Subject: survey drone for a pipeline operator

We fit out aircraft for industrial customers. One of them patrols pipelines in open country and wants an electric tilt-rotor drone that lifts off from small pads and then flies on fixed wings. We expect to take 60 a year.

It carries a sensor head of 1 kg including its video link, with a daylight and a thermal camera. These must see all round, and from 10° above the horizon to straight down. Survey runs are flown at 25 m/s. Take-off mass must stay under 20 kg, and the airframe must stand a pull-out of 3.8 g. A full battery has to give ten minutes of hover. Our test trolley works at 44 V and can feed 3.4 kW, so hover may draw no more than that.

The pads have shelters that leave 2.7 m of width with the rotors turning. The grass is mown to 30 mm. Between sites the drone rides in a van with a load floor of 2.1 by 1.2 m, and two people must be able to put it together with one hand key. It stands in full sun, where the upper skin can reach 70 °C. We fly in dry weather only. Before anyone steps up to the rotors, they must be able to break the motors' supply by hand from outside.

This is a middle-priced working tool. Cost matters, but our customer will pay for an aircraft that can be repaired.

We know you as a shop for formed plastics and light machined parts. You don't laminate composites, and 60 a year won't pay for injection moulds, so please design within that.

Regards,
Integration team

# The design

**What the brief comes down to**

Three cases size the aircraft. The first is hover, where every newton comes from the rotors. The second is the 3.8 g pull-out: 20 × 9.81 × 3.8 = 746 N of lift at the mass limit. The third is standing in the sun, because plastic skins grow far more than carbon spars.

I set 15 kg as the design mass. The pieces add up to about 17.2 kg in materials this shop can work, an estimate still to be weighed, so I use 17.2 kg for hover.

**Four corners instead of two**

One wing with two tip pods is the simplest tilt-rotor. At 20 kg each pod would have to lift 98 N. That is all a pod of this size gives, and pitch control would need something more. Four tilting pods on one wing would need booms that lift nothing. Two wings in tandem put a pod at each corner, so thrust alone controls pitch and roll, and both beams also lift.

The pods stand 2,000 mm apart across and 1,175 mm fore and aft. The propellers bring the width to 2,444 mm in cruise and 2,458 mm in hover, where the rear rotors lean by 2.7°.

**Two small rotors in each pod**

A single larger propeller would avoid running one rotor in another's wash. But the front tilt axis is 226 mm above the ground and a blade reaches 222 mm, so a larger one would hit the ground when parked upright in the cruise position. On the longer legs asked for below it would still reach the grass while tilting, where the limit is √((226 + 80 − 30)² − 157²) = 227 mm. I use a tractor and a pusher in each pod, good for 62 N and 36 N.

With the centre of mass at x 787, the front pods carry (1,540 − 787) / 1,175 = 64% of the weight, or 54 N each. 98 / 54 leaves a factor of 1.8, and 1.56 at 20 kg. Port and starboard rotors turn opposite ways, so their torques cancel.

When a pod tilts, its blades circle the tilt axis. Within 242 mm of the pod the wing therefore stays within 127 mm ahead of that axis and 128 mm behind it; the rotor planes lie at 157 mm.

**Wings and balance**

The front wing has about 0.46 m² and the rear 0.60 m². At 25 m/s and 20 kg the front wing carries some 60% of the lift at a lift coefficient of 118 / (383 × 0.46) = 0.67. The rear works at about half that, so the front should stall first and drop the nose.

The wings' neutral point is estimated at x 800 to 817. That puts the 3.8 kg battery in the nose, between two frames.

**Carrying the bending across the fuselage**

At 3.8 g half the front wing lifts 224 N, centred 0.44 m outboard of where the fuselage holds it: 99 N m, ignoring relief from the pod's weight. The main spar is a bought carbon tube, 25 × 21 mm, with a section modulus of 770 mm³, so it sees 128 MPa. It plugs 72 mm into a carbon sleeve in a nylon saddle.

A through-spar would be lighter, but the wings must come off for the van. Two carbon strips, 40 × 1.5 mm and 37.7 mm apart, take the bending across each saddle: 99,000 / 37.7 = 2,630 N, or 44 MPa.

**Skins that can grow**

Wing skins are ASA, 0.9 mm thick. Bonded along a carbon spar they would buckle in the sun. So skins, ribs and web are one plastic, fast only at the root, and the ribs slide on the spars.

A 50 K rise lengthens a front skin by 600 × 95e-6 × 50 = 2.9 mm, and the nylon tip grows 0.9 mm towards it. The lapped seam is 4.3 mm.

**The tilt drive**

Both rotors sit symmetrically about the tilt axis, so thrust makes no tilting moment. What remains is uneven side force: 10 N on one rotor only gives 10 × 0.157 = 1.6 N m. A standard 3.2 N m servo through 26 and 52 teeth gives 6.4 N m peak, about 6.2 after gear losses, and I allow 2.1 N m steady. A servo with 270° of travel covers the pod's 110°, which needs 220° at the pinion. A worm gear would hold without power, but it is slower and needs a special wheel.

At peak the tooth load is 6.2 / 0.0208 = 298 N. On 7 mm of face at module 0.8 that is about 154 MPa in the stainless pinion. The wheel is cut on the 7075 tilt shaft. Two 6802 bearings stand 60 mm apart. At 98 N of thrust the outer one carries 190 N, and the gear at peak adds up to 360 N. That is 550 N against a static rating of about 1 kN.

**Control surfaces**

Each surface is turned directly by a servo on its hinge line. With a hinge coefficient of 0.16 at 15° and 25 m/s, a flaperon needs about 0.15 N m of its 0.4 steady. An elevon needs about 0.65 of 0.7, which is tight on an estimated coefficient and has to be measured, though the peak is 2 N m.

**The camera ball**

The ball is 124 mm across. It hangs on rubber dampers from a shelf inside and stands out below the belly. Pan is endless through a slip ring; tilt runs from 20° up to straight down. Direct gimbal motors of 0.08 N m steady drive both. With 0.4 kg tilting and 5 mm out of balance, tilt needs 0.02 N m.

**How the pieces are made**

- Fuselage shells and wing skins are vacuum-formed ASA, since one tool a shape is cheap at 60 a year. The sides lean in so that they release. The front wing's skins have a constant section, so one upper and one lower skin fit both sides.
- Belly panels, wing ribs and webs are laser-cut ASA; frames are 4 mm plywood.
- Wing roots, tips, fins and control surfaces are sintered nylon, which takes bosses and pockets without tooling. One flaperon half is used four times.
- Tilt drives and rotor hubs are milled or turned aluminium, but for the stainless pinion.
- Carbon tubes, blades, motors, servos and all electronics but the two power boards are bought.

**Power and cables**

Ideal hover power is T^1.5 / √(2ρA) for each pod, 1.83 kW in all. At 54% overall efficiency that is 3.4 kW, or 77 A at 44 V. All eight motors flat out take 8 × 1,400 / 44 = 255 A, which the pack gives for seconds.

Speed controllers sit in the pods, so only supply and signal leads pass through the hollow tilt shaft, and they twist along the whole spar. An electronic switch worked by a deck button cuts the drives. A plug on the deck breaks the motor supply by hand; the regulators stay live.

**Assembly and service**

Frames, saddles and shelf are joined first, bonded into the lower shell and closed with the upper one. Tilt drives are built and set on the bench, then slid on with the wing tips.

In the field each wing slides home, gets one plug and is drawn tight by a thumb screw. The front thumb screws are reached through the battery hatch, which has hand screws, and the front plugs through the belly panel below. The rear screws and plugs are reached through the tail panel. Each of these two panels has four key screws. Elevon leads mate by themselves.

**Check against the brief**

The model that follows has none of the changes asked for below. The longer legs and fins hold up its release, and so do the distance that people must keep from the pad and the other open points.

- Mass under 20 kg: met by the estimate of 17.2 kg; to be weighed.
- Payload 1 kg: not shown. The head is to be weighed, and mass, hover and balance worked out at 1 kg.
- Camera view: partly missed. Pan and tilt cover the range, but straight ahead the nose hides what lies above about 9° for the daylight camera and 5° for the thermal one, and straight aft the tail hides what lies above about 3° and 1°. To the sides the wings and pods cross part of the view above the horizon, the turning rotors also reach some 8° below it, and the legs and fins hide narrow sectors. A question to the buyer: is it enough if the aircraft turns to bring such spots into view?
- 25 m/s: enough wing on paper, 0.67 against a stall near 1.2; the drag is to be worked out, then flown.
- 3.8 g: the strips hold, at 44 MPa of some 600, but the spars' 128 MPa needs the tube maker's limit; the nylon saddles, the bonds and the floor are to be load-tested.
- Hover at 3.4 kW: missed on paper. At 17.2 kg the motors take it all, and radios, cameras and autopilot add 22 W. At 20 kg it would be about 4.3 kW. To be tested. Mass must come off the pieces, beyond whatever the changes add.
- Ten minutes of hover: not shown. 750 Wh with a fifth kept back gives 10.6 minutes at 17.2 kg but 8.4 at 20 kg; to be tested.
- Width 2.7 m: met, 2,458 mm in hover.
- Grass of 30 mm: met on firm, level ground, with 38 mm under the lowest blade tip when the pods are 8° off upright. Soft ground must wait for the longer legs, as one front foot sinking 5 mm uses up the margin.
- Van: met. The fuselage is 1,843 mm long and a wing about 990 mm, with its blades turned upright. With two rows of wings beside it that makes 270 + 484 + 358 = 1,112 mm of width.
- One hand key: met, 2 mm for eight panel screws. Assembly by two people is to be tried.
- 70 °C: the wing seams keep about 0.5 mm. The tail panel wants 1.5 mm between screws and its slots give 1.4, so it relies on the belly's shade. The four shorter panels have round holes with 0.4 mm of play, and the longest of them wants 0.6 mm even in the shade, so they may bow a little. All six need thicker rails of ASA in place of the aluminium ones they are screwed to, so that panels, rails and shells grow alike. The fuselage shells are bonded to frames that carbon tubes hold apart, so they may ripple in the sun; to be tested. Along the tubes they want 1,022 × 95e-6 × 50 = 4.9 mm, so they need an elastic bond to the frames and wider holes where the wings plug in and round the camera ball; the bond's thickness and the stiffness it costs have to be worked out. So has the battery's heat under the hatch: its cells bear about 60 °C.
- Supply broken by hand: met. The plug is reached over the nose and lies about 0.78 m from the nearest blade tips.
- Cost: to be costed before release.
- Repair: partly met. Pods, tilt drives, wing tips and fins come off, but the glued legs must be made to unscrew.
- No laminating: missed. The glass tape in the shells' seam is laid wet in epoxy; a bonded ASA strip must replace it.

Weak spots, all still open but the last:

- Turning front rotors strike the ground about 21° from upright, so the autopilot must hold the pods near upright there. A tilt servo that lets go could still send broken blades at people, so legs and fins must be about 80 mm longer: √(157² + 222²) + 30 − 226 = 76 mm clears the grass at any tilt. Their strength is to be load-tested.
- The balance margin is only 13 to 30 mm on an estimated neutral point, to be worked out closely and checked after each payload change.
- If a front motor fails, its pod has at most 62 N against the 54 N it needs, or 63 N at 20 kg, with almost no control left. It could come down on people at the pad, as it could if its one battery or main switch failed, so everyone must stay clear while it flies there. The manual must say how far, which has to be worked out from its height, its speed and the wind. I must ask the buyer whether the pads allow it.
- The tilt has no brake; the servo holds it. Its failure in flight would lose that corner, so a brake must be added.
- The pods are open, which suits dry weather only.

design.py (build123d, millimetres) builds the pieces and their assembly, and ends with product, the parts list, where each made piece names the folder of its shop programs. Its other words: bodies: what moves as one, the first standing still; joins: how the copies of a body hold; joints: a tree, each at 0 in the pose drawn; couples: gears, screws, belts and cables; cables: drawn only; order: each copy with the way it comes from, and how far; show: about six seconds of the product at work; carries: the load of its use; yearly: how many are made in a year; spec: the ratings, loads, sizes and flows of such a product; drives: what moves each axis; tools: tool points with their payload; balances: it walks, flies, swims or balances. Part 1 of 4:

FILE: design.py
"""Tandem-wing tilt-rotor survey drone: four tilting tip pods with two rotors each, and a camera turret under the belly."""
import math
from functools import cache

from build123d import *


# ---- Axes. x runs aft from the nose, y to starboard, z up from the soles.
HALF_SPAN = 1000
PIVOT = {"front": (365, 226), "rear": (1540, 261)}  # x and z of the pod pivots
DIHEDRAL = {"front": 0, "rear": 2.7}
INCIDENCE = 5
TILT_RANGE, FLAP_RANGE, CAMERA_RANGE = 110, 15, (-90, 20)  # on the ground the autopilot keeps turning rotors within 8 degrees of upright
WINGS, LEFT, RIGHT = ("front", "rear"), -1, 1
CORNERS = [(wing, side) for wing in WINGS for side in (LEFT, RIGHT)]
BOND = 0.1  # bond line on every glued face
M3_CLEAR, M25_CLEAR, TAPPING_CLEAR, TAPPING_PILOT, WASHER_T = 3.4, 2.9, 3.2, 2.3, 0.5

# ---- Fuselage
LENGTH = 1843
SHELL = 1.2
CHINE_Y, CHINE_Z, LEAN = 135, 209, 13  # the upper sides lean in from the chine
NOSE_Y, SHOULDER_X = 109, 238
CREASE = ((1256, 220), (1038, 374))  # x and z of the slanted crease, behind which the sides lean further in
TAIL_Y = (139, 28)  # half widths of the tail at HULL_LOW and HULL_HIGH
HULL_LOW, HULL_HIGH, RUN_OUT = 180, 400, 15
DECK_Z, DECK_EDGE_R = 374, 8
CROWN = [(0, 247.5), (45, 265), (111, 287), (177, 304), (244, 317), (310, 328), (380, 338), (460, 348), (620, 365), (780, DECK_Z)]
DECK_BREAK_X, DECK_END = 1420, (1765, 362)  # the transom falls from DECK_END to the tail edge
PARTING = [(0, 246), (SHOULDER_X, 222), (290, CHINE_Z), (520, CHINE_Z), (1413, 222), (1500, 202), (LENGTH, 193)]
CHINE_LIP, CHINE_BLEND, SKIRT_Z, SKIRT_DRAFT = 3, 2.8, 258, 3
BELLY_Z = [(0, 242), (44, 211.5), (536, 178), (1335, 178), (LENGTH, 189)]
BELLY_Y = [(0, 105), (44, 90), (SHOULDER_X, 102), (536, 107), (LENGTH, 107)]
PANEL_SEAMS = [55, 204, 536, 738, 1045, 1335, 1780]
PANEL_MARGIN, PANEL_GAP = 10, 0.4
PANEL_ROWS = [(65, 70), (129, 76), (194, 82), (214, 74), (527, 84), (751, 84), (888, 87), (1027, 87), (1064, 87), (1189, 87), (1316, 87), (1354, 87), (1766, 87)]
MIDDLE_SCREWS = [65, 194, 751, 1027, 1064, 1316]
LATCH_ROWS = [(546, 76), (723, 76)]
PANEL_SCREWS = [(x, side * y) for x, y in PANEL_ROWS for side in (LEFT, RIGHT)] + [(x, 0) for x in MIDDLE_SCREWS]
LATCHES = [(x, side * y) for x, y in LATCH_ROWS for side in (LEFT, RIGHT)]
RAIL_ENDS = [48, 536, 1335, 1790]  # the rails carry the panels' nuts
RAIL, RAIL_W, RAIL_MARGIN, RAIL_BAR, CLINCH_HOLE = 1, 14, 3, 14, 4.2
STIFFENERS = {1: (210, 518), 5: (1353, 1772)}  # the two long panels, and the ends of the strips bonded inside them
STIFFENER_Y, STIFFENER, PANEL_SLOT = 62, (11, 1.5), 4.4  # these panels' holes are slots, so that they can grow in the sun
TAPE_W, TAPE_T = 10, 0.3  # the glass tape behind the shells' seam reaches so far up and down
PITOT_Z, STATIC_AT, NIPPLE = 244.2, (800, 280), (2, 1.4, 14)  # the airspeed ports, flush in the nose's edge and in both sides
PITOT_FLANGE, STATIC_FLANGE, NIPPLE_FLANGE_T = (30, 3), (20, 14), 1
HATCH = [(78, 90), (266, 90), (390, 82)]  # x and half width of the clear opening over the battery and the front saddle
HATCH_R, HATCH_LEDGE, HATCH_FLANGE, HATCH_WALL = 8, 5, 11, 1.5
HATCH_RIB_X, HATCH_RIB_Y, HATCH_RIB_H = (135, 300, 382), 68, 8
HATCH_SCREWS = [(x, side * y) for x, y in ((83, 62), (310, 82)) for side in (LEFT, RIGHT)]
GASKET, GASKET_SQUEEZED = 3, 2.1  # the screws' posts stop the hatch
ARMING_X, ARMING_D, ARMING_L, BUTTON_X, BUTTON_D = 450, 22, 18, 520, 7
FITTING_X, FITTING_SIZE, FITTING_WALL = 1620, (172, 60, 38), 1.5
FITTING_SCREW_X, FITTING_LEAD_X = (0, 68), -16
GROMMET = (12, 1.5, 8, 16, 2)  # hole, groove, bore, flange, flange thickness

# ---- Inside the fuselage
PLY, FRAME_RIM = 4, 15
NOSE_FRAME_X, FRAME_X = 98, [262, 415, 770, 1100, 1437, 1590]
FLOOR_Z, FLOOR_Y, FLOOR_TAB, FLOOR_TAB_Y, FLOOR_WINDOW = 214, 94, 40, 32, (110, 130, 16)
SHELF_Z, SHELF_Y, SHELF_END, SHELF_BAR, SILL_Z = 245, 85, 878, 14, 198
SHELF_RIB_H, SHELF_TAB, SHELF_TAB_X = 14, 24, (443, 730)  # a rib under each edge of the shelf, tenoned into it
LONGERON_D, LONGERON_Y, LONGERON_Z = 10, 114, 234
SADDLE_END, SADDLE_H, SADDLE_WALL, SADDLE_GAP = -882, 18, 3, 46  # SADDLE_END lies along the spar, from the pod
SLEEVE_D, SLEEVE_L, SADDLE_FLANGE, SADDLE_CAP = 28, 72, 2, (40, 220, 1.5)  # two carbon caps take the wings' bending across each saddle
WING_PLUG, WING_PLUG_Y = (22, 12), 20
# The battery lies in the nose, chocked by two frames. That puts the centre of mass ahead of the wings' neutral point at x 800.
BATTERY_X, BATTERY_SIZE, BATTERY_PAD, BATTERY_LOOP = (NOSE_FRAME_X + PLY + FRAME_X[0]) / 2, (158, 176, 62), 2, (25, 110, 16)
STRAP_X, STRAP_W, STRAP_T = (-32, 32), 20, 1.5
SWITCH_Y, SWITCH_SIZE = -60, (62, 42, 20)
BATTERY_PLUG, BATTERY_PINS = (12, 28, 20), ((-7, 8), (7, 7))  # y and diameter of the pins, which key it
BATTERY_PLUG_X = (BATTERY_PLUG[0] + 1 - SWITCH_SIZE[0]) / 2
CLIP_X, CLIP_Y, CLIP_LOOP, CLIP_BASE = (690, 795), 74, (10.4, 14), (20, 14, 1.5)
BOARD_X, BOARD_Y, BOARD_SIZE, BOARD_CORNER, BOARD_HOLES, STANDOFF_H, STANDOFF_FLATS = 516, 41, (96, 72, 2), 3, (84, 60), 10, 5.5
BOARD_OUTLETS, BOARD_INLETS = [(x, y) for x in (-20, 20) for y in (-28, 28)], [(-39, 7), (-39, -7)]  # inlets: plus, minus
BOARD_FUSES, FUSE_PEG, INLET_HOLE = [(x + 12, y - math.copysign(7, y)) for x, y in BOARD_OUTLETS], 2.4, 5  # an inlet takes a soldered lead of 10 mm2
REGULATOR_X, REGULATOR_Y, REGULATOR_SIZE, SERVO_REGULATOR_SIZE = 630, 44, (50, 40, 14), (66, 44, 18)
RADIO_Y, RADIO_Z, RADIO_SIZE = 33, 236, (62, 44, 16)  # on the nose frame, ahead of the battery
TRAY_X, TRAY_SIZE, TRAY_HOLES = 828, (84, 78, 1.5), (70, 64)
AUTOPILOT_SIZE = (78, 44, 24)
DAMPER_D, DAMPER_H = 14, 15
GNSS_X, GNSS_SIZE = 1568, (48, 44, 14)
AIRSPEED_Z, AIRSPEED_SIZE = 354, (12, 30, 16)  # high up, so that its tubes drain to their ports
RADAR_X, RADAR_SIZE = 470, (55, 50, 14)

# ---- Wings. Wing coordinates: x along the chord from the spar, y outboard from the pod's axis.
LEADING_X, CREST_X, CAMBER = -127, -12, 7
CHORD, DEPTH = 275, 37
ROOT_Y, TIP_Y, END_Y = -885, -242, -42
SECTIONS = {"front": [(ROOT_Y, CHORD, DEPTH), (TIP_Y, CHORD, DEPTH), (END_Y, CHORD, DEPTH)],
            "rear": [(ROOT_Y, 440, 57), (TIP_Y, 330, 41), (END_Y, CHORD, DEPTH)]}  # y, chord, depth
SKIN_Y = {"front": -846, "rear": -772}  # formed skins lie between a sintered root and tip, with a seam at each
HINGE_X = {"front": 85, "rear": 112}
TRAILING = {"front": (148, 148), "rear": (305, 203)}  # x of the trailing edge at the root and at TIP_Y
TIP_TRAILING_X, ELEVON_CUT = 128, 27  # the tips are cut back for the pusher propellers, the elevons at this angle
BOSS_D, BOSS_L, BOSS_FADE = 47, 14, 30
LEG_Y, LEG_X, LEG_RAKE, LEG_D, LEG_BORE, LEG_HOLE = -546, -22, 3, 15, 12, 18  # the leg stands in the middle of the skin, which fits both sides
FOOT_D, FOOT_H, FOOT_SPIGOT = 44, 8, 16
FIN_Y, FIN_WALL = 207, 1.3
FIN_ROOT, FIN_TIP = (212, 1494, LENGTH, 23), (0, 1603, 1837, 12)  # z, leading x, trailing x, depth

# ---- Inside the wings and fins
SKIN, PRINT_WALL, FLAP_WALL, SHROUD, FLAP_GAP, EDGE = 0.9, 1, 0.8, 3, 1, 1.2
THIN_RIB, FLAP_BAY = 1.2, 100  # ribs in the control surfaces, tips and fins
TONGUE, TONGUE_T, END_RIB, ROOT_GAP, ROOT_ASKEW, SEAM, SLIDE = 10, 2.2, 2, 0.6, 30, 0.3, 0.3
GROWTH = 4.3  # skins, ribs and web are of one plastic and fast only at the root; in the sun they slide along the spars into this seam, and the tip grows towards them
WEB_X, WEB = {"front": 70, "rear": 84}, 1.2
RIB, NOSE_TUBE, NOSE_TUBE_X = 2, (8, 6.6), LEADING_X + 5  # both skins are bonded on the tube in the leading edge
RIB_Y = {"front": (-745, -625, -495, -380, -270), "rear": (-645, -515, -390, -270)}
SPAR_D, SPAR_BORE, SPAR_Y = 25, 21, (-954, -146)
FRONT_SPAR_X, FRONT_SPAR_D, FRONT_SPAR_Y = -80, 10, (-900, -74)
SPAR_PLUG_HEAD, SPAR_PLUG_L, TIE_D = 2, 12, 4
FERRULE_BORE, FERRULE_L, FERRULE_HEAD = 19, 12, 0.8
LOCK_X, LOCK_BOSS, LOCK_GUIDE, LOCK_L = -52, 12, 37, 45  # the guide brings the lock screw's head into the open, beside the saddle
SERVO_PLUG_X, SERVO_PLUG_D, SERVO_PLUG_L, ELEVON_LEAD_Y = 33, 8, 14, -828  # the elevon servo's plug mates as its wing slides home
TORQUE_TUBE_D, BUSH = 6, (8, 6, 12, 1)  # bush: seat, length, flange, flange thickness
FLAP_SERVO = {"front": (30, 10, 35, 6, 42, 36.4), "rear": (35.5, 15, 33, 7.5, 48, 42)}  # length, width, height, axis from the end, over the ears, between the holes
FLAP_SERVO_SUNK, FLAP_DRIVE, FLAP_DRIVE_L, FLAP_SOCKET = 2.5, 8, 10, 7.92  # the socket is sintered undersize and filed until the servo's square presses in
FLAP_END, BUSH_HOLE, TUBE_PLAY = 6, 12, 0.75  # the gap at the bush takes up the bush's flange, the surface's tolerance, and its growth and the tip's
HANGER_T, HANGER_EYE, HANGER_ARM, HANGER_FOOT = 4, 4.8, 5, {"front": 17, "rear": 28}
HANGER_ROOM = {"front": (4.5, 4.5), "rear": (FLAP_DRIVE_L + 2, 3)}  # inboard and outboard of a hanger; an elevon slides off its servo
ROOT_RIB_HOLES = [(100, 32), (140, 26), (175, 20), (205, 14)]  # x and diameter; they lighten the rear root and let the powder out
TIP_RIB, TIP_RIB_END, TIP_SCREW_X = 1.5, 70, (-106, 40, 62)
TIP_HOOP_Y, TIP_HOOP = (-175, -110), 4.5  # stiffeners inside the tips
SOCKET_W, SOCKET_H, SOCKET_DEPTH = 24, 14.6, 23
FIN_SCREW_X, FIN_SCREW_Z, FIN_SCREW_Y, FIN_PIN_X, FIN_PIN_Z, FIN_SEAT_Z = (1596, 1618), 174, 8.7, 1720, 176, 200
TANG, TANG_R, TANG_FLARE = (44, 14, 162), 4, (2, 182, 190)  # length, width, z of its end; it widens by so much between these heights
FIN_RIB_X, TANG_POST = (1550, 1646, FIN_PIN_X), (20, 6)  # the post narrows to this at the upper skin

# ---- Tilt drive. Drive coordinates: z outboard along the tilt axis from the pod's axis, x along the chord.
MODULE, PINION_TEETH, WHEEL_TEETH, BACKLASH = 0.8, 26, 52, 0.1
CENTRES = MODULE * (PINION_TEETH + WHEEL_TEETH) / 2
GEAR_Z, PINION_RECESS = (-52, -45), 9
HUB_D, HUB_BORE, HUB_FLOOR, PILOT_D, PILOT_H, FLANGE_PCD, TAPPED_DEPTH = 34, 16, -44, 19, 2, 27, 8
SHAFT_D, SHAFT_BORE, SHOULDER_D, SHAFT_END, SPACER_BORE = 15, 11, 17.5, -129, 15.1
BEARING_D, BEARING_W, BEARING_Z = 24, 5, (-59, -119)  # 6802
SPACER_L = BEARING_Z[0] - BEARING_Z[1] - BEARING_W
PRELOAD_WASHER = (23.6, 19.6, 0.3, 1.2)  # outside, bore, sheet, fitted height; the inboard bearing floats on it
MAGNET_D, MAGNET_BORE, MAGNET_W, MAGNET_Z = 22, 18, 3, BEARING_Z[1] - 5
NUT_D, NUT_W, NUT_NOSE, NUT_RELIEF, NUT_SLOT, NUT_PITCH = 21, 10, 2, 15.6, (3, 2.5), 1
BARREL_D, BARREL_NOSE_D, BARREL_BORE, BARREL_Z, SPAR_SOCKET = 28, 27, 22, (-201, -54), 25.04
SLIT_W, SLIT_L, CLAMP_D, CLAMP_W, CLAMP_LUG, CLAMP_SCREW_X, KEY_HOLE = 2, 36, 31, 8, (-23.5, 6), -19.5, 4
CLAMP_Z = BARREL_Z[0] + CLAMP_W / 2
LEAD_HOLE_Z, LEAD_HOLE_D, READER_D, READER_GAP = -137, 8, 6, 0.7
READER_Z = MAGNET_Z + MAGNET_W / 2
PLATE_Z, POST_Z, PLATE_SCREW_X, TIE_CLEAR = (-72, -64), -53, (-93, 28), 4.5
STOP_R, STOP_D, STOP_HOLE, STOP_L, STOP_SUNK, POST_W = 16.5, 4, 3.98, 10, 5.5, 9
STOP_LEAD = 26  # from the post's middle to a pin at the end of the range, which leaves 2.8 degrees to the stop
STOP_ANGLES = (INCIDENCE + STOP_LEAD, INCIDENCE - STOP_LEAD - TILT_RANGE)
SERVO_CASE, SERVO_AXIS, SERVO_TOP, SERVO_EARS = (40.4, 20, 26.7), 10.1, 10, (54.5, 2.5)  # standard servo
SERVO_HOLES = [(SERVO_AXIS - SERVO_CASE[0] / 2 + x, y) for x in (-24.75, 24.75) for y in (-5, 5)]
SERVO_WINDOW = (40.6, 22)  # its length leaves the servo just the play to set the gears' backlash before the screws are tightened
SERVO_COLLAR, SPLINE_D, SPLINE_ROOT, SPLINE_TEETH, SPLINE_H = 1.6, 5.9, 5.3, 25, 3.8
SEAL_D, SEAL_W = 44, 6

# ---- Pods. Pod coordinates: x along the rotors' axis, y outboard.
POD_X, POD_IN, POD_OUT, POD_H, INNER_PLATE, OUTER_PLATE = 84, -24, 20.5, 39, 3, 2
MOUNT_T, MOUNT_SCREW_Z, MOTOR_PCD, LEAD_SLOT = 8, 14, 25, (22, 9)
MOUNT_X, MOUNT_Y = POD_X - MOUNT_T / 2, (POD_IN + INNER_PLATE, POD_OUT - OUTER_PLATE)
FAIRING_Y, FAIRING_BULGE, FAIRING_WALL, FAIRING_BEVEL, COLLAR_L, COLLAR_H = 24, 8, 1.2, 28, 16, 1.2
COLLAR_TOP = POD_H / 2 + BOND + FAIRING_WALL + COLLAR_H
ESC_X, ESC_SIZE = 48, (44, 16, 26)
MOTOR_D, MOTOR_BASE, MOTOR_CAN, MOTOR_NOSE, SEAT_Z, STUD_D, STUD_L, STUD_PITCH = 45, 8, 36, 44, 68, 8, 10, 1.25
YOKE_T, YOKE_W, YOKE_L, FORK_W, FORK_FLOOR, FORK_R, DRIVE_PIN_R = 10, 16.2, 28, 7, 15, 2.1, 6.3
BLADE_PIN_R, BLADE_PIN_D, BLADE_PIN_L = 22, 4, 16  # the shoulder is shorter than the yoke is wide, so that the nut nips the fork
SPINNER_D, SPINNER_L, SPINNER_R, SPINNER_THREAD, SPINNER_BAR_D, SPINNER_BAR_Z, SPINNER_LOCK_Z = 17, 17, 7, 14, 3, 12, 4
BLADE = [(38, 9, 8, 50, 6), (44, 21, 11, 40, 4.5), (60, 32, 13, 35, 4.2), (80, 36, 13, 29, 4), (110, 34, 13, 23, 3.4), (145, 28, 12, 19, 2.6),
         (180, 20, 8, 16, 1.9), (208, 14, 4, 14, 1.4), (222, 7, -2, 12, 1)]  # radius, chord, lead of the leading edge, pitch angle, depth

# ---- Turret. Turret coordinates: from the centre of the ball.
BALL_AT, BALL_R, BALL_WALL, BALL_GAP = (630, 0, 141), 62, 1.6, 0.8
BAND_Y, LID_T, FACE_X = 27.5, 2, -46
WINDOWS = [(-24, 30), (22, 22)]  # z and diameter: daylight, thermal
SMALL_WINDOW = (-19, -1, 9)  # y, z and diameter
CHEEK_Y, CHEEK_FLOOR, CHEEK_TOP, CHEEK_SEAM_Z = 55, (41, 46), 66, -13
CAP_D, CAP_T, CAP_SUNK = 44, 1.5, 0.8
BAND_POCKET, CHEEK_POCKETS, POCKET = (-4, -7, -62), [(0, 43, -44), (-41, 46, -3), (41, 46, -3)], (5.2, 2.2)  # sunk screws; their covers are sintered in one with the ball

# ---- Inside the turret
CAMERAS = [(44, 30, 22), (26, 21, 16)]  # length, body, lens
LID_SCREWS = [(49, 0), (5, 48), (21, -44)]
CROWN_T, CROWN_LOW, CROWN_SCREWS = 3, 37, (30, 38)
GIMBAL_D, GIMBAL_H, GIMBAL_BORE, GIMBAL_PCD = 40, 13.5, 13, 25
TRUNNION_D, TRUNNION_L, TRUNNION_BEARING, TRUNNION_SEAT = 8, 24, (16, 5), 16.4  # 688; it is bonded last, wherever the trunnion puts it in the wide seat
PILOT_RING, LID_LIP, CHEEK_SPIGOT = 1.5, (1.4, 2), (5.6, 1.5)
CROWN_SLOT = 0.6  # each cheek's front spigot locates it; the seat of the rear one is longer by so much
BALL_STOP_R, BALL_STOP_D, BALL_STOP_Y, BALL_PIN_ANGLE, BALL_STOP_LEAD = 24, 5, (34, 39), -30, 17  # the pin meets a lug 5 degrees beyond each end of the range
TRUNNION_Y = CHEEK_FLOOR[1] + 0.5 - TRUNNION_L
TURRET_PLATE, TURRET_HOLES, TURRET_LIFT = (116, 2), 100, 4.5
PAN_MOTOR_Z = CHEEK_TOP + CROWN_T + TURRET_LIFT
TURRET_TOP = PAN_MOTOR_Z + GIMBAL_H + TURRET_PLATE[1]
SLIP_RING_D, SLIP_RING_MOUTH, GIMBAL_BOARD_X, GIMBAL_BOARD_SIZE = 5, 16, 36, (30, 40, 8)

LOW = (Align.CENTER, Align.CENTER, Align.MIN)
HIGH = (Align.CENTER, Align.CENTER, Align.MAX)


# ======================================================================== shared geometry
def along(table, x, column=1):
    """Straight interpolation in a table of rows that start with their place."""
    a, b = next(((a, b) for a, b in zip(table, table[1:]) if x <= b[0]), table[-2:])
    return a[column] + (b[column] - a[column]) * (x - a[0]) / (b[0] - a[0])


def tan(degrees):
    return math.tan(math.radians(degrees))


def polar(r, degrees):
    return r * math.cos(math.radians(degrees)), r * math.sin(math.radians(degrees))


def shifted(points, by):
    """An open chain of points, moved to its right by so much."""
    ways = [(Vector(b) - Vector(a)).normalized() for a, b in zip(points, points[1:])]
    normals = [Vector(w.Y, -w.X) for w in ways]
    moves = [(a + b) * (by / (1 + a.dot(b))) for a, b in zip(normals[:1] + normals, normals + normals[-1:])]
    return [(p[0] + m.X, p[1] + m.Y) for p, m in zip(points, moves)]


def both_sides(half):
    """The whole outline from the points (x, y) of its upper half, front to back."""
    return [(x, -y) for x, y in half] + list(half)[::-1]


def corners(length, width):
    return [(x * length / 2, y * width / 2) for x in (-1, 1) for y in (-1, 1)]


def bolt_square(circle):
    return [polar(circle / 2, 45 + 90 * k) for k in range(4)]


def pod_frame(wing, side):
    x, z = PIVOT[wing]
    return Pos(x, side * HALF_SPAN, z) * Rot(side * DIHEDRAL[wing], 0, 0)


def wing_frame(wing, side):
    return pod_frame(wing, side) * Rot(0, INCIDENCE, 0)


def drive_frame(wing, side):
    return wing_frame(wing, side) * Rot(-90 * side, 0, 0)


def spot(frame, x=0, y=0, z=0):
    return (frame * Pos(x, y, z)).position


def rod(d, x, y0, y1, z=0):
    """A round bar along y."""
    return Solid.make_cylinder(d / 2, y1 - y0, Plane((x, y0, z), z_dir=(0, 1, 0)))


def block(x0, x1, y0, y1, z0, z1):
    return Solid.make_box(x1 - x0, y1 - y0, z1 - z0, Plane((x0, y0, z0)))


def turned(profile):
    """A solid of revolution about z from its (radius, z) outline."""
    with BuildPart() as body:
        with BuildSketch(Plane.XZ):
            Polygon(*profile, align=None)
        revolve(axis=Axis.Z)
    return body.part


def tube(outer, inner, length):
    with BuildPart() as body:
        with BuildSketch():
            Circle(outer / 2)
            Circle(inner / 2, mode=Mode.SUBTRACT)
        extrude(amount=length)
    return body.part


def hexagon(flats, bore, height):
    with BuildPart() as body:
        with BuildSketch():
            RegularPolygon(flats / 2, 6, major_radius=False)
            Circle(bore / 2, mode=Mode.SUBTRACT)
        extrude(amount=height)
    return body.part


def case(size, radius=3):
    """The case of a bought unit, standing on z = 0."""
    with BuildPart() as body:
        with BuildSketch():
            RectangleRounded(size[0], size[1], radius)
        extrude(amount=size[2])
    return body.part


def handed(part, side):
    """Starboard pieces are drawn; the port piece is their mirror."""
    with BuildPart() as piece:
        add(part)
        if side == LEFT:
            mirror(about=Plane.XZ, mode=Mode.REPLACE)
    return piece.part


# ======================================================================== fuselage
def side_stations():
    """The edges of the upper sides: (x, y) at HULL_LOW and at HULL_HIGH."""
    heights = (HULL_LOW, HULL_HIGH)
    width = [CHINE_Y - (z - CHINE_Z) * tan(LEAN) for z in heights]
    narrower = (CHINE_Y - (PARTING[0][1] - CHINE_Z) * tan(LEAN) - NOSE_Y) * (SHOULDER_X + 2 * RUN_OUT) / SHOULDER_X
    crease = [along([(z, x) for x, z in CREASE], z) for z in heights]
    return [[(-2 * RUN_OUT, y - narrower) for y in width], [(SHOULDER_X, y) for y in width], list(zip(crease, width)), [(LENGTH + 2 * RUN_OUT, y) for y in TAIL_Y]]


def inset_stations(inset):
    return [[(x, y - inset * math.hypot(1, (low[1] - high[1]) / (HULL_HIGH - HULL_LOW))) for x, y in (low, high)] for low, high in side_stations()]


def side_y(x, z, inset=0):
    f = (z - HULL_LOW) / (HULL_HIGH - HULL_LOW)
    return along([(a[0] + (b[0] - a[0]) * f, a[1] + (b[1] - a[1]) * f) for a, b in inset_stations(inset)], x)


def deck_line(inset):
    """The top of the fuselage seen from the side, run out past nose and tail: the crown's points, then the straight ones."""
    tail = [(z, x) for x, z in (PARTING[-1], DECK_END)]
    straight = shifted([CROWN[-1], (DECK_BREAK_X, DECK_Z), DECK_END, (along(tail, HULL_LOW), HULL_LOW)], inset)
    return shifted([(-RUN_OUT, along(CROWN, -RUN_OUT)), *CROWN], inset)[:-1] + straight[:1], straight[1:]


def deck_z(x, inset=0):
    crown, straight = deck_line(inset)
    return along(crown + straight, x)


@cache
def hull_sides(inset):
    return Solid.make_loft([Wire.make_polygon([(x0, -y0, HULL_LOW), (x0, y0, HULL_LOW), (x1, y1, HULL_HIGH), (x1, -y1, HULL_HIGH)])
                            for (x0, y0), (x1, y1) in inset_stations(inset)], ruled=True)


def crown_curve(inset):
    crown, _ = deck_line(inset)
    return Edge.make_spline([Vector(p) for p in crown], [(Vector(crown[1]) - Vector(crown[0])).normalized(), Vector(1, 0)])


@cache
def under_deck(inset):
    crown, straight = deck_line(inset)
    with BuildPart() as body:
        with BuildSketch(Plane.XZ):
            with BuildLine():
                add(crown_curve(inset))
                Polyline(crown[-1], *straight, (straight[-1][0], HULL_LOW - 5), (crown[0][0], HULL_LOW - 5), crown[0])
            make_face()
        extrude(amount=2 * CHINE_Y, both=True)
    return body.part


@cache
def upper_hull(inset):
    _, straight = deck_line(inset)
    with BuildPart() as hull:
        add(under_deck(inset))
        add(hull_sides(inset), mode=Mode.INTERSECT)
        on_top = lambda p: abs(p.Z - deck_z(p.X, inset)) < 3 and abs(abs(p.Y) - side_y(p.X, p.Z, inset)) < 0.5
        transom = lambda p: abs(p.X - straight[1][0]) < 0.1 and abs(p.Y) < 0.1
        fillet([e for e in hull.edges() if on_top(e @ 0.5) or transom(e @ 0.5)], DECK_EDGE_R - inset)
    return hull.part


def lower_section(x, inset, belly_z=None):
    """Half the lower hull's section as (y, z), from the keel to the top of the skirt."""
    z, rim = along(BELLY_Z, x), along(PARTING, x)
    chine = side_y(x, rim)
    points = shifted([(0, z), (along(BELLY_Y, x), z), (chine, rim - CHINE_LIP), (chine + (SKIRT_Z - rim + CHINE_LIP) * tan(SKIRT_DRAFT), SKIRT_Z)], -inset)
    lift = 0 if belly_z is None else belly_z - points[0][1]
    return [(y, h + lift) for y, h in points[:3]] + [(points[3][0], SKIRT_Z)]


def blended(x, half, inset):
    """The whole section at x, with its four lower corners blended."""
    points = [Vector(x, y, z) for y, z in half[:0:-1]] + [Vector(x, -y, z) for y, z in half[1:]]
    reach, edges, last = min(CHINE_BLEND, 0.45 * math.dist(*half[1:3])), [], points[0]
    for before, corner, after in zip(points, points[1:], points[2:]):
        back, on = (before - corner).normalized(), (after - corner).normalized()
        start, end = (corner + way * (reach - inset * tan(90 - back.get_angle(on) / 2)) for way in (back, on))
        edges += [Edge.make_line(last, start), Edge.make_bezier(start, corner, end)]
        last = end
    return Wire([*edges, Edge.make_line(last, points[-1]), Edge.make_line(points[-1], points[0])])


def stations(places, step):
    """These places, and more between them, at most a step apart."""
    return [a + (b - a) * k / n for a, b in zip(places, places[1:]) for n in [math.ceil((b - a) / step)] for k in range(n)] + [places[-1]]


def hull_stations():
    return stations(sorted({x for x, _ in BELLY_Z[1:] + BELLY_Y[1:] + PARTING[1:]} | {CREASE[0][0], LENGTH + RUN_OUT}), 90)[1:]


@cache
def lower_hull(inset):
    nose, chin = shifted([(0, SKIRT_Z), *BELLY_Z], -inset)[1:3]
    sections = [(nose[0], lower_section(0, inset, nose[1])), (chin[0], lower_section(BELLY_Z[1][0], inset, chin[1])), *((x, lower_section(x, inset)) for x in hull_stations())]
    return Solid.make_loft([blended(x, half, inset) for x, half in sections], ruled=True)


def beyond_parting(z):
    """All that lies between the parting of the shells and the level z."""
    line = [(-2 * RUN_OUT, PARTING[0][1]), *PARTING, (LENGTH + 2 * RUN_OUT, PARTING[-1][1])]
    with BuildPart() as room:
        with BuildSketch(Plane.XZ):
            Polygon(*line, (line[-1][0], z), (line[0][0], z), align=None)
        extrude(amount=2 * CHINE_Y, both=True)
    return room.part


def root_holes():
    """What passes through the upper shell's sides along the spars, as (wing, x along the chord, diameter)"""
    return [(wing, x, d + 1) for wing in WINGS for x, d in ((0, SPAR_D), (FRONT_SPAR_X, FRONT_SPAR_D), (LOCK_X, LOCK_BOSS))] + [("rear", SERVO_PLUG_X, LOCK_BOSS + 1)]


def root_bores():
    return [wing_frame(wing, side) * Pos(0, side * (CHINE_Y - HALF_SPAN), 0) * rod(d, x, -25, 25) for wing, x, d in root_holes() for side in (LEFT, RIGHT)]


def deck_frame(x, y=0):
    """On the outside of the deck, with z pointing out."""
    at, way = Vector(x, deck_z(x)), Vector(1, deck_z(x + 0.5) - deck_z(x - 0.5))
    if x < CROWN[-1][0]:
        at = crown_curve(0).closest_points(at)[0]
        way = crown_curve(0).tangent_at(at)
    return Pos(at.X, y, at.Y) * Rot(0, -math.degrees(math.atan2(way.Y, way.X)), 0)


def grommet_frame():
    return deck_frame(FITTING_X) * Pos(FITTING_LEAD_X, 0)


def port_frames():
    """The pitot port and both static ports, with z pointing in."""
    x, z = STATIC_AT
    return [Location(Plane((0, 0, PITOT_Z), x_dir=(0, 1, 0), z_dir=(1, 0, 0)))] + [Location(Plane((x, side * side_y(x, z), z), x_dir=(1, 0, 0), z_dir=(0, -side, -tan(LEAN)))) for side in (LEFT, RIGHT)]


def deck_holes():
    """Round holes square to the upper shell, as (place, diameter)."""
    return ([(deck_frame(ARMING_X), ARMING_D + 0.2), (deck_frame(BUTTON_X), BUTTON_D + 0.2), (grommet_frame(), GROMMET[0])]
            + [(deck_frame(FITTING_X) * Pos(x, 0), M3_CLEAR) for x in FITTING_SCREW_X] + [(port * Rot(180, 0, 0), NIPPLE[0] + BOND) for port in port_frames()[1:]])


def hatch_outline(grow):
    half = [(HATCH[0][0] - grow, HATCH[0][1] + grow), (HATCH[1][0], HATCH[1][1] + grow), (HATCH[2][0] + grow, HATCH[2][1] + grow)]
    with BuildSketch() as outline:
        Polygon(*both_sides(half), align=None)
        fillet([v for v in outline.vertices() if abs(v.X - HATCH[1][0]) > 1], HATCH_R + grow)
    return outline.sketch


def make_upper_shell():
    with BuildPart() as shell:
        add(upper_hull(0))
        add([upper_hull(SHELL), beyond_parting(0), block(-50, 0, -200, 200, 0, 500)], mode=Mode.SUBTRACT)
        extrude(hatch_outline(HATCH_LEDGE), amount=HULL_HIGH, mode=Mode.SUBTRACT)
        add(root_bores() + [place * Solid.make_cylinder(d / 2, 10, Plane((0, 0, -5))) for place, d in deck_holes()], mode=Mode.SUBTRACT)
    return shell.part


def belly_strip(x0, x1, margin):
    """Half outline (x, y) of a strip of the belly that keeps a margin to its edges."""
    return [(x, along(BELLY_Y, x) - margin) for x in (x0, *(x for x, _ in BELLY_Y if x0 + 2 < x < x1 - 2), x1)]


def belly_frame(x, y=0):
    """On the outside of the belly, with z pointing in."""
    slope = math.degrees(math.atan(along(BELLY_Z, x) - along(BELLY_Z, x + 1)))
    return Pos(x, y, along(BELLY_Z, x)) * Rot(0, slope, 0)


def laid_flat(points, x0):
    """Points of one plane of the belly, measured along that plane from x0."""
    stretch = math.hypot(1, along(BELLY_Z, x0 + 1) - along(BELLY_Z, x0))
    return [((x - x0) * stretch, y) for x, y in points]


def belly_opening():
    with BuildSketch() as opening:
        Polygon(*both_sides(belly_strip(PANEL_SEAMS[0], PANEL_SEAMS[-1], PANEL_MARGIN)), align=None)
        fillet([v for v in opening.vertices() if not PANEL_SEAMS[0] + 1 < v.X < PANEL_SEAMS[-1] - 1], 4)
    return opening.sketch


def make_lower_shell():
    with BuildPart() as shell:
        add(lower_hull(0))
        add([lower_hull(SHELL), beyond_parting(500), block(LENGTH, LENGTH + 50, -200, 200, 0, 500)], mode=Mode.SUBTRACT)
        extrude(belly_opening(), amount=SKIRT_Z, mode=Mode.SUBTRACT)
        with Locations((0, 0, PITOT_Z)):
            Cylinder((NIPPLE[0] + BOND) / 2, 6, rotation=(0, 90, 0), mode=Mode.SUBTRACT)
    return shell.part


def bilge_point(x, back):
    """(y, z) on the lower shell's glue line, so far from the chine."""
    _, edge, chine, _ = lower_section(x, SHELL + BOND)
    return tuple(Vector(chine) + (Vector(edge) - Vector(chine)).normalized() * back)[:2]


def make_seam_tape(side):
    """Lies on both shells, over a fillet of resin in the chine."""
    def section(x):
        rim = along(PARTING, x)
        outside = [bilge_point(x, TAPE_W), bilge_point(x, CHINE_BLEND + 1), *[(side_y(x, z, SHELL + BOND), z) for z in (rim + 1, rim + TAPE_W)]]
        return Face(Wire.make_polygon([(x, side * y, z) for y, z in outside + shifted(outside, -TAPE_T)[::-1]]))
    with BuildPart() as tape:
        loft([section(x) for x in hull_stations() if PANEL_SEAMS[0] < x < PANEL_SEAMS[-1]], ruled=True)
        add(root_bores(), mode=Mode.SUBTRACT)
    return tape.part


def belly_panel(index):
    x0, x1 = PANEL_SEAMS[index:index + 2]
    with BuildPart() as panel:
        with BuildSketch() as outline:
            Polygon(*both_sides(laid_flat(belly_strip(x0 + PANEL_GAP, x1 - PANEL_GAP, PANEL_MARGIN + PANEL_GAP), x0)), align=None)
            fillet(outline.vertices().group_by(Axis.X)[0] + outline.vertices().group_by(Axis.X)[-1], 4)
            with Locations(*laid_flat([p for p in PANEL_SCREWS + LATCHES if x0 < p[0] < x1], x0)):
                if index in STIFFENERS:
                    SlotOverall(PANEL_SLOT, M3_CLEAR, mode=Mode.SUBTRACT)
                else:
                    Circle(M3_CLEAR / 2, mode=Mode.SUBTRACT)
            if x0 < BALL_AT[0] < x1:
                with Locations((BALL_AT[0] - x0, 0)):
                    Circle(BALL_R + 2, mode=Mode.SUBTRACT)
        extrude(amount=SHELL)
    return panel.part


def make_nose_panel():
    return belly_panel(0)


def make_wing_bay_panel():
    return belly_panel(1)


def make_camera_panel():
    return belly_panel(2)


def make_battery_bay_panel():
    return belly_panel(3)


def make_avionics_bay_panel():
    return belly_panel(4)


def make_tail_panel():
    return belly_panel(5)


def panel_stiffener(index):
    (x0, x1), (height, thickness) = STIFFENERS[index], STIFFENER
    with BuildPart() as strip:
        with BuildSketch():
            Polygon((0, 0), (x1 - x0, 0), (x1 - x0, 3), (x1 - x0 - 30, height), (30, height), (0, 3), align=None)
        extrude(amount=thickness)
    return strip.part


def make_wing_bay_stiffener():
    return panel_stiffener(1)


def make_tail_stiffener():
    return panel_stiffener(5)


def rail_nuts(index):
    return [p for p in PANEL_SCREWS + LATCHES if RAIL_ENDS[index] < p[0] < RAIL_ENDS[index + 1]]


def belly_rail(index):
    x0, x1 = RAIL_ENDS[index:index + 2]
    nuts = laid_flat(rail_nuts(index), x0)
    with BuildPart() as rail:
        with BuildSketch():
            Polygon(*both_sides(laid_flat(belly_strip(x0 + 0.5, x1 - 0.5, RAIL_MARGIN), x0)), align=None)
            Polygon(*both_sides(laid_flat(belly_strip(x0 + RAIL_BAR, x1 - RAIL_BAR, RAIL_MARGIN + RAIL_W), x0)), align=None, mode=Mode.SUBTRACT)
            for (x, y), (true_x, _) in zip(nuts, rail_nuts(index)):
                edge = along(BELLY_Y, true_x) - RAIL_MARGIN - RAIL_BAR / 2 - 1
                SlotCenterPoint((x, (y + math.copysign(edge, y)) / 2 if y else 0), (x, math.copysign(edge, y)), RAIL_BAR)  # a lug for each nut, a bar for those in the middle
            with Locations(*nuts):
                Circle(CLINCH_HOLE / 2, mode=Mode.SUBTRACT)
        extrude(amount=RAIL)
    return rail.part


def make_front_rail():
    return belly_rail(0)


def make_middle_rail():
    return belly_rail(1)


def make_rear_rail():
    return belly_rail(2)


def deck_layer(top, bottom, outer, inner=None):
    """A slice of the deck between two depths under its outside; its edges lie so far outside the clear opening's."""
    with BuildPart() as layer:
        with BuildSketch():
            add(hatch_outline(outer))
            if inner is not None:
                add(hatch_outline(inner), mode=Mode.SUBTRACT)
        extrude(amount=HULL_HIGH)
        add(under_deck(top), mode=Mode.INTERSECT)
        add(under_deck(bottom), mode=Mode.SUBTRACT)
    return layer.part


def hatch_screws():
    return [deck_frame(x, y) for x, y in HATCH_SCREWS]


def make_hatch():
    """Flush with the crown, and ribbed inside."""
    ribs, t = deck_layer(SHELL / 2, SHELL + HATCH_RIB_H, 0), THIN_RIB / 2
    with BuildPart() as hatch:
        add(deck_layer(0, SHELL, HATCH_LEDGE - PANEL_GAP))
        add([ribs & block(HATCH_RIB_X[0], HATCH_RIB_X[-1] + 1, y - t, y + t, 0, HULL_HIGH) for y in (-HATCH_RIB_Y, HATCH_RIB_Y)])
        add([ribs & block(x - t, x + t, -HATCH_RIB_Y, HATCH_RIB_Y, 0, HULL_HIGH) for x in HATCH_RIB_X[1:]])
        with Locations(*hatch_screws()):
            Cylinder(M3_CLEAR / 2, 6, mode=Mode.SUBTRACT)
    return hatch.part


def make_hatch_gasket():
    """Drawn free."""
    ledge = SHELL + GASKET_SQUEEZED
    return deck_layer(ledge - GASKET, ledge, HATCH_LEDGE - 0.5, 0.5)


def make_hatch_frame():
    """A flange under the shell, a ledge for the gasket, and a post for each screw's insert."""
    flange, ledge = SHELL + BOND, SHELL + GASKET_SQUEEZED
    with BuildPart() as coaming:
        add(deck_layer(flange, ledge + HATCH_WALL, HATCH_FLANGE, 0))
        add(deck_layer(0, ledge, HATCH_LEDGE), mode=Mode.SUBTRACT)
        add(deck_layer(flange + HATCH_WALL, ledge + 2 * HATCH_WALL, HATCH_FLANGE + 1, HATCH_LEDGE + HATCH_WALL), mode=Mode.SUBTRACT)
        with Locations(*[place * Pos(0, 0, -ledge - 3.5) for place in hatch_screws()]):
            Cylinder(9, 3, align=LOW)
            Cylinder(4, 3.5 + GASKET_SQUEEZED, align=LOW)
            Cylinder(2, 20, mode=Mode.SUBTRACT)
    return coaming.part


def fitting_body(inset):
    length, width, height = FITTING_SIZE
    with BuildPart() as body:
        for z, lean in ((0, 0), (height - 7 - inset / 2, 6), (height - inset, 20)):
            with BuildSketch(Plane.XY.offset(z)):
                RectangleRounded(length - 2 * (inset + lean), width - 2 * inset - lean, 14 - inset - lean / 4)
        loft(ruled=True)
    return body.part


def make_deck_fitting():
    """The radome over the satellite receiver and the compass. Its rim is bedded on a bead of silicone"""
    _, width, height = FITTING_SIZE
    with BuildPart() as fitting:
        add(fitting_body(0))
        add(fitting_body(FITTING_WALL), mode=Mode.SUBTRACT)
        with Locations(*[(x, 0) for x in FITTING_SCREW_X]):
            Cylinder(4, height - 6, align=LOW)
            Box(1.5, width - 9, 20, align=LOW)
            Cylinder(TAPPING_PILOT / 2, 12, align=LOW, mode=Mode.SUBTRACT)
        with Locations(*[(x, 0, 10) for x in FITTING_SCREW_X]):
            Box(1.5, width - 2 * FITTING_WALL - 3.5, 8, align=LOW)
    return fitting.part


def frame_outline(x):
    """Half a frame's outline as (y, z), from the keel to the deck. It cuts across the chine, where the seam's tape passes."""
    gap, faces = SHELL + BOND, (x, x + PLY)
    sill = max(along(BELLY_Z, f) for f in faces) + SHELL + RAIL + 2 * BOND
    top = min(deck_z(f, gap) for f in faces) - (5 if HATCH[0][0] < x < HATCH[-1][0] else 0)
    narrow = max(faces, key=lambda f: lower_section(f, gap)[2][1])
    _, edge, chine, _ = lower_section(narrow, gap)
    side = lambda z: min(side_y(f, z, gap) for f in faces)
    rim = max(along(PARTING, f) for f in faces) + TAPE_W + 3
    return [(along([edge[::-1], chine[::-1]], sill), sill), bilge_point(narrow, TAPE_W + 3), (side(rim), rim), (side(top - 6), top - 6), (side(top) - 6, top)]


def plug_z(wing):
    return spot(wing_frame(wing, RIGHT), 0, WING_PLUG_Y - HALF_SPAN).Z


def frame(x, windows, plugs=None):
    """windows: the (lowest, highest) z of each opening; None reaches the rim."""
    half = frame_outline(x)
    inner = lambda z: min(along([p[::-1] for p in half[2:4]], z), along([p[::-1] for p in half[:2]], z) + 8) - FRAME_RIM
    with BuildPart() as piece:
        with BuildSketch():
            Polygon(*half, *[(-y, z) for y, z in half[::-1]], align=None)
            for low, high in windows:
                high = high or half[-1][1] - FRAME_RIM
                wide = min(inner(low), LONGERON_Y - LONGERON_D)
                with BuildSketch(mode=Mode.SUBTRACT) as window:
                    Polygon((wide, low), (min(wide, inner(high)), high), (-min(wide, inner(high)), high), (-wide, low), align=None)
                    fillet(window.vertices(), 8)
            if FRAME_X[1] <= x <= FRAME_X[4]:
                with Locations(*[(side * LONGERON_Y, LONGERON_Z) for side in (LEFT, RIGHT)]):
                    Circle(LONGERON_D / 2 + BOND, mode=Mode.SUBTRACT)
            if plugs:
                with Locations(*[(side * WING_PLUG_Y, plug_z(plugs)) for side in (LEFT, RIGHT)]):
                    Rectangle(WING_PLUG[0] + 2 * BOND, WING_PLUG[1] + 2 * BOND, mode=Mode.SUBTRACT)
            if x <= FRAME_X[0]:
                with Locations(*[(side * FLOOR_TAB_Y, FLOOR_Z + PLY / 2) for side in (LEFT, RIGHT)]):
                    Rectangle(FLOOR_TAB + 2 * BOND, PLY + 2 * BOND, mode=Mode.SUBTRACT)
            if any(x0 < x < x1 for x0, x1 in STIFFENERS.values()):
                with Locations(*[(side * STIFFENER_Y, half[0][1]) for side in (LEFT, RIGHT)]):
                    RectangleRounded(STIFFENER[1] + 4, 2 * STIFFENER[0] + 1, 2, mode=Mode.SUBTRACT)
        extrude(amount=PLY)
    return piece.part


def make_nose_frame():
    return frame(NOSE_FRAME_X, [(FLOOR_Z + 20, None)])


def make_frame_1():
    return frame(FRAME_X[0], [(SHELF_Z + 8, DECK_Z)])  # open under the hatch


def make_frame_2():
    return frame(FRAME_X[1], [(SHELF_Z - BOND, None)], "front")


def make_frame_3():
    return frame(FRAME_X[2], [(SILL_Z, SHELF_Z - SHELF_BAR), (SHELF_Z - BOND, None)])


def make_frame_4():
    return frame(FRAME_X[3], [(SILL_Z, None)])


def make_frame_5():
    return frame(FRAME_X[4], [(SHELF_Z - 5, None)], "rear")


def make_frame_6():
    return frame(FRAME_X[5], [(SHELF_Z - 15, None)])


def make_floor():
    x0, x1 = NOSE_FRAME_X + PLY + BOND, FRAME_X[0] - BOND
    with BuildPart() as floor:
        with BuildSketch():
            Polygon(*both_sides([(x0, FLOOR_Y), (x1, FLOOR_Y)]), align=None)
            with Locations(*[(x, side * FLOOR_TAB_Y) for x in (x0, x1) for side in (LEFT, RIGHT)]):
                Rectangle(2 * PLY, FLOOR_TAB)
            with Locations(*[(BATTERY_X + x, side * FLOOR_Y) for x in STRAP_X for side in (LEFT, RIGHT)]):
                Rectangle(STRAP_W + 0.5, 2 * FLOOR_Y - BATTERY_SIZE[1], mode=Mode.SUBTRACT)  # the straps draw tight in these notches
            with Locations((BATTERY_X, 0)):
                RectangleRounded(*FLOOR_WINDOW, mode=Mode.SUBTRACT)
        extrude(amount=PLY)
    return floor.part


def turret_dampers():
    return [(BALL_AT[0] + x, y) for x, y in corners(TURRET_HOLES, TURRET_HOLES)]


def tray_dampers():
    return [(TRAY_X + x, y) for x, y in corners(*TRAY_HOLES)]


def standoffs():
    return [(BOARD_X + x, side * BOARD_Y + y) for side in (LEFT, RIGHT) for x, y in corners(*BOARD_HOLES)]


def make_turret_shelf():
    """The turret and the autopilot hang under it; the power boards and the regulators stand on it."""
    windows = [(FRAME_X[1] + 28, 0, 36, 126), *[(BOARD_X, side * BOARD_Y, 68, 52) for side in (LEFT, RIGHT)], (BALL_AT[0], 0, 80, 40),
               (FRAME_X[2] - 40, 0, 64, 122), (TRAY_X, 0, AUTOPILOT_SIZE[0] + 6, AUTOPILOT_SIZE[1] + 6)]
    with BuildPart() as shelf:
        with BuildSketch():
            Polygon(*both_sides([(FRAME_X[1], SHELF_Y), (CLIP_X[1] + CLIP_BASE[0] / 2, SHELF_Y), (SHELF_END, TRAY_SIZE[1] / 2 + 3)]), align=None)
            with Locations(*turret_dampers(), *tray_dampers(), *standoffs()):
                Circle(M3_CLEAR / 2, mode=Mode.SUBTRACT)
            for x, y, length, width in windows:
                with Locations((x, y)):
                    RectangleRounded(length, width, 6, mode=Mode.SUBTRACT)
            with Locations(*[(x, side * SHELF_Y) for x in SHELF_TAB_X for side in (LEFT, RIGHT)]):
                Rectangle(SHELF_TAB + 2 * BOND, 2 * (PLY + BOND), mode=Mode.SUBTRACT)
        extrude(amount=PLY)
    return shelf.part


def make_shelf_rib():
    """Stands on edge from frame to frame; y = 0 is the shelf's underside."""
    x0, x1 = FRAME_X[1] + PLY + BOND, FRAME_X[2] - BOND
    with BuildPart() as rib:
        with BuildSketch() as outline:
            Polygon((x0, -SHELF_RIB_H), (x1, -SHELF_RIB_H), (x1, -BOND), (x0, -BOND), align=None)
            with Locations(*[(x, 0) for x in SHELF_TAB_X]):
                Rectangle(SHELF_TAB, 2 * PLY)
            chamfer([v for v in outline.vertices() if v.Y > 0 or v.Y > -PLY and not x0 + 1 < v.X < x1 - 1], 1)  # lead-ins between the frames and into the shelf
        extrude(amount=PLY)
    return rib.part


def saddle_z(wing):
    return spot(pod_frame(wing, RIGHT), y=SADDLE_END - SLEEVE_L / 2).Z

def saddle(wing, first):
    """The carry-through between two frames: a channel round the spar sleeves with flat seats for the caps, and end walls for the front spars and the lock screws."""
    place, level = wing_frame(wing, RIGHT), pod_frame(wing, RIGHT)
    x0, x1 = FRAME_X[first] + PLY + BOND, FRAME_X[first + 1] - BOND
    x, reach, low, high = PIVOT[wing][0], SADDLE_CAP[0] / 2, saddle_z(wing) - SADDLE_H, saddle_z(wing) + SADDLE_H
    web = x + (-14.5 if wing == "front" else 14.5) - SADDLE_WALL / 2  # on the side away from the plugs
    with BuildPart() as half:
        add([level * block(-120, 80, SADDLE_END - SADDLE_WALL, SADDLE_END, -SADDLE_H, 2 * SADDLE_H),
             level * rod(SLEEVE_D + 2 * SADDLE_WALL, 0, SADDLE_GAP - HALF_SPAN, SADDLE_END),
             *[block(x - reach, x + reach, -1, HALF_SPAN + SADDLE_END - 1, z - SADDLE_FLANGE, z + SADDLE_FLANGE) for z in (low, high)],
             block(web, web + SADDLE_WALL, -1, SADDLE_GAP + 10, low, high), block(x + 1 - reach, x + reach - 1, -1, SADDLE_FLANGE / 2, low, high),
             *[level * block(end - x - SADDLE_FLANGE, end - x + SADDLE_FLANGE, SADDLE_END - 30, SADDLE_END, -SADDLE_H, 2 * SADDLE_H) for end in (x0, x1)],
             place * rod(FRONT_SPAR_D + 6, FRONT_SPAR_X, FRONT_SPAR_Y[0], SADDLE_END), place * rod(LOCK_BOSS - 1, LOCK_X, SADDLE_END - LOCK_GUIDE, SADDLE_END)])
        if wing == "rear":
            add(place * rod(SERVO_PLUG_D + 5, SERVO_PLUG_X, SADDLE_END - 10, SADDLE_END))
            add(place * rod(SERVO_PLUG_D + SLIDE, SERVO_PLUG_X, SADDLE_END - 11, ROOT_Y + 10), mode=Mode.SUBTRACT)
        add([place * rod(SLEEVE_D + 2 * BOND, 0, SADDLE_END - SLEEVE_L - 1, ROOT_Y + 10), place * rod(FRONT_SPAR_D + SLIDE, FRONT_SPAR_X, FRONT_SPAR_Y[0] - 1, ROOT_Y + 10),
             place * rod(5.5, LOCK_X, SADDLE_END - LOCK_GUIDE - 1, ROOT_Y + 10)], mode=Mode.SUBTRACT)
        add(block(x0, x1, 0, CHINE_Y, low, high) & hull_sides(SHELL + 1), mode=Mode.INTERSECT)
        mirror(about=Plane.XZ)
    return half.part


def make_front_saddle():
    return saddle("front", 0)


def make_rear_saddle():
    return saddle("rear", 4)


def make_saddle_cap():
    with BuildPart() as cap:
        Box(*SADDLE_CAP)
    return cap.part


def make_spar_sleeve():
    return tube(SLEEVE_D, SPAR_D + 0.1, SLEEVE_L)


def make_longeron():
    return tube(LONGERON_D, LONGERON_D - 2, FRAME_X[4] + PLY - FRAME_X[1])


# ======================================================================== wings
def mean_line(x):
    return -CAMBER * ((x - CREST_X) / (CREST_X - LEADING_X if x < CREST_X else LEADING_X + CHORD - CREST_X)) ** 2


def naca(f):
    """Half the depth of a four-digit NACA section of depth 1, at the share f of its chord."""
    return 5 * (0.2969 * math.sqrt(f) - 0.126 * f - 0.3516 * f ** 2 + 0.2843 * f ** 3 - 0.1015 * f ** 4)


def surface_z(wing, x, y, face):
    """face: 1 upper, -1 lower."""
    return mean_line(x) + face * along([(at, depth * naca((x - LEADING_X) / chord)) for at, chord, depth in SECTIONS[wing]], y)


def surface_line(wing, y, face, end, inset=0):
    """The upper or lower line of the section at y, from the leading edge to x = end."""
    points = [Vector(LEADING_X + inset, y, -CAMBER)]
    for k in range(1, 15):
        x = LEADING_X + (end - LEADING_X) * (k / 14) ** 2
        z, slope = surface_z(wing, x, y, face), (surface_z(wing, x + 0.01, y, face) - surface_z(wing, x - 0.01, y, face)) / 0.02
        size = math.hypot(1, slope)
        points.append(Vector(x + face * inset * slope / size, y, z - face * inset / size) if k < 14 else Vector(x, y, z - face * inset * size))
    ways = [Vector(0, 0, points[1].Z - points[0].Z), (points[-1] * 3 - points[-2] * 4 + points[-3]) / 2]
    return Edge.make_spline(points, ways, parameters=list(range(15)), scale=False)


def aerofoil(wing, y, end, inset=0, tail=None):
    """The section at y, cut square at x = end, or run on straight to tail = (x, z, thickness)."""
    upper, lower = (surface_line(wing, y, face, end, inset) for face in (1, -1))
    back = [upper @ 1, *(Vector(tail[0], y, tail[1] + face * tail[2] / 2) for face in (1, -1) if tail), lower @ 1]
    return Wire([upper, *(Edge.make_line(a, b) for a, b in zip(back, back[1:])), lower])


def wing_body(wing, y0, y1, end, inset=0):
    return Solid.make_loft([aerofoil(wing, y, end, inset) for y in (y0, y1)], ruled=True)


def skin_end(wing):
    return HINGE_X[wing] - SHROUD


def hinge_z(wing):
    return mean_line(HINGE_X[wing])


def trailing_z(wing):
    return -CAMBER if wing == "front" else hinge_z(wing)


def trailing_x(wing, y):
    root, outer = TRAILING[wing]
    return min(root, along([(FIN_Y - HALF_SPAN, root), (TIP_Y, outer)], y))


def skin_stations(wing, root=0, tip=0):
    ends = [SKIN_Y[wing] + root, TIP_Y - tip]
    return ends if wing == "front" else stations(ends, 40)


def skin_sheet(wing, face):
    def strip(y):
        outer, inner = (surface_line(wing, y, face, skin_end(wing), inset) for inset in (0, SKIN))
        return Face(Wire([outer, Edge.make_line(outer @ 1, inner @ 1), inner, Edge.make_line(inner @ 0, outer @ 0)]))
    with BuildPart() as skin:
        loft([strip(y) for y in skin_stations(wing, SEAM, GROWTH)], ruled=True)
        add(block(LEADING_X - 1, LEADING_X + 2 * SKIN, ROOT_Y, 0, -CAMBER - BOND, -CAMBER + BOND), mode=Mode.SUBTRACT)  # the bond line at the leading edge
        if wing == "front" and face < 0:
            with Locations(leg_frame()):
                Cylinder(LEG_HOLE / 2, 60, mode=Mode.SUBTRACT)
    return skin.part


def make_front_upper_skin():
    return skin_sheet("front", 1)


def make_front_lower_skin():
    return skin_sheet("front", -1)


def make_rear_upper_skin(side):
    return handed(skin_sheet("rear", 1), side)


def make_rear_lower_skin(side):
    return handed(skin_sheet("rear", -1), side)


def rib_holes(wing, y):
    """Lightening holes as (x, length, height), clear of both spars."""
    depth = lambda x: surface_z(wing, x, y, 1) - surface_z(wing, x, y, -1)
    aft = (SPAR_D / 2 + WEB_X[wing]) / 2
    return [(-44, 46, round(depth(-60)) - 16), (aft, WEB_X[wing] - SPAR_D / 2 - 16, round(depth(aft + 15)) - 14)]


def wing_rib(wing, y):
    with BuildPart() as rib:
        with BuildSketch():
            add(Rot(-90, 0, 0) * Pos(0, -y, 0) * Face(aerofoil(wing, y, WEB_X[wing] - BOND, SKIN + 1.5 * BOND)))
            Circle(SPAR_D / 2 + BOND, mode=Mode.SUBTRACT)
            with Locations((FRONT_SPAR_X, 0)):
                Circle(FRONT_SPAR_D / 2 + BOND, mode=Mode.SUBTRACT)
            with Locations((NOSE_TUBE_X, -CAMBER)):
                Circle(NOSE_TUBE[0] / 2 + BOND, mode=Mode.SUBTRACT)
                Rectangle(DEPTH, DEPTH, align=(Align.MAX, Align.CENTER), mode=Mode.SUBTRACT)
            for x, length, height in rib_holes(wing, y):
                with Locations((x, mean_line(x))):
                    RectangleRounded(length, height, 4, mode=Mode.SUBTRACT)
        extrude(amount=RIB)
    return rib.part


def make_front_rib():
    return wing_rib("front", TIP_Y)


def make_rear_inner_rib():
    return wing_rib("rear", RIB_Y["rear"][0])


def make_rear_middle_rib():
    return wing_rib("rear", RIB_Y["rear"][1])


def make_rear_outer_rib():
    return wing_rib("rear", RIB_Y["rear"][2])


def make_rear_end_rib():
    return wing_rib("rear", RIB_Y["rear"][3])


def wing_web(wing):
    """Closes the wing ahead of the control surface; its x is the wing's y."""
    ends, x = (SKIN_Y[wing] + SEAM, TIP_Y - GROWTH), WEB_X[wing] + WEB
    with BuildPart() as web:
        with BuildSketch():
            Polygon(*[(y, surface_z(wing, x, y, face) - face * (SKIN + 1.5 * BOND)) for face in (-1, 1) for y in ends[::-face]], align=None)
        extrude(amount=WEB)
    return web.part


def make_front_web():
    return wing_web("front")


def make_rear_web():
    return wing_web("rear")


def nose_tube_span(wing):
    return SKIN_Y[wing] + TONGUE + 1, TIP_Y - TONGUE - GROWTH


def make_nose_tube(wing):
    y0, y1 = nose_tube_span(wing)
    return tube(*NOSE_TUBE, y1 - y0)
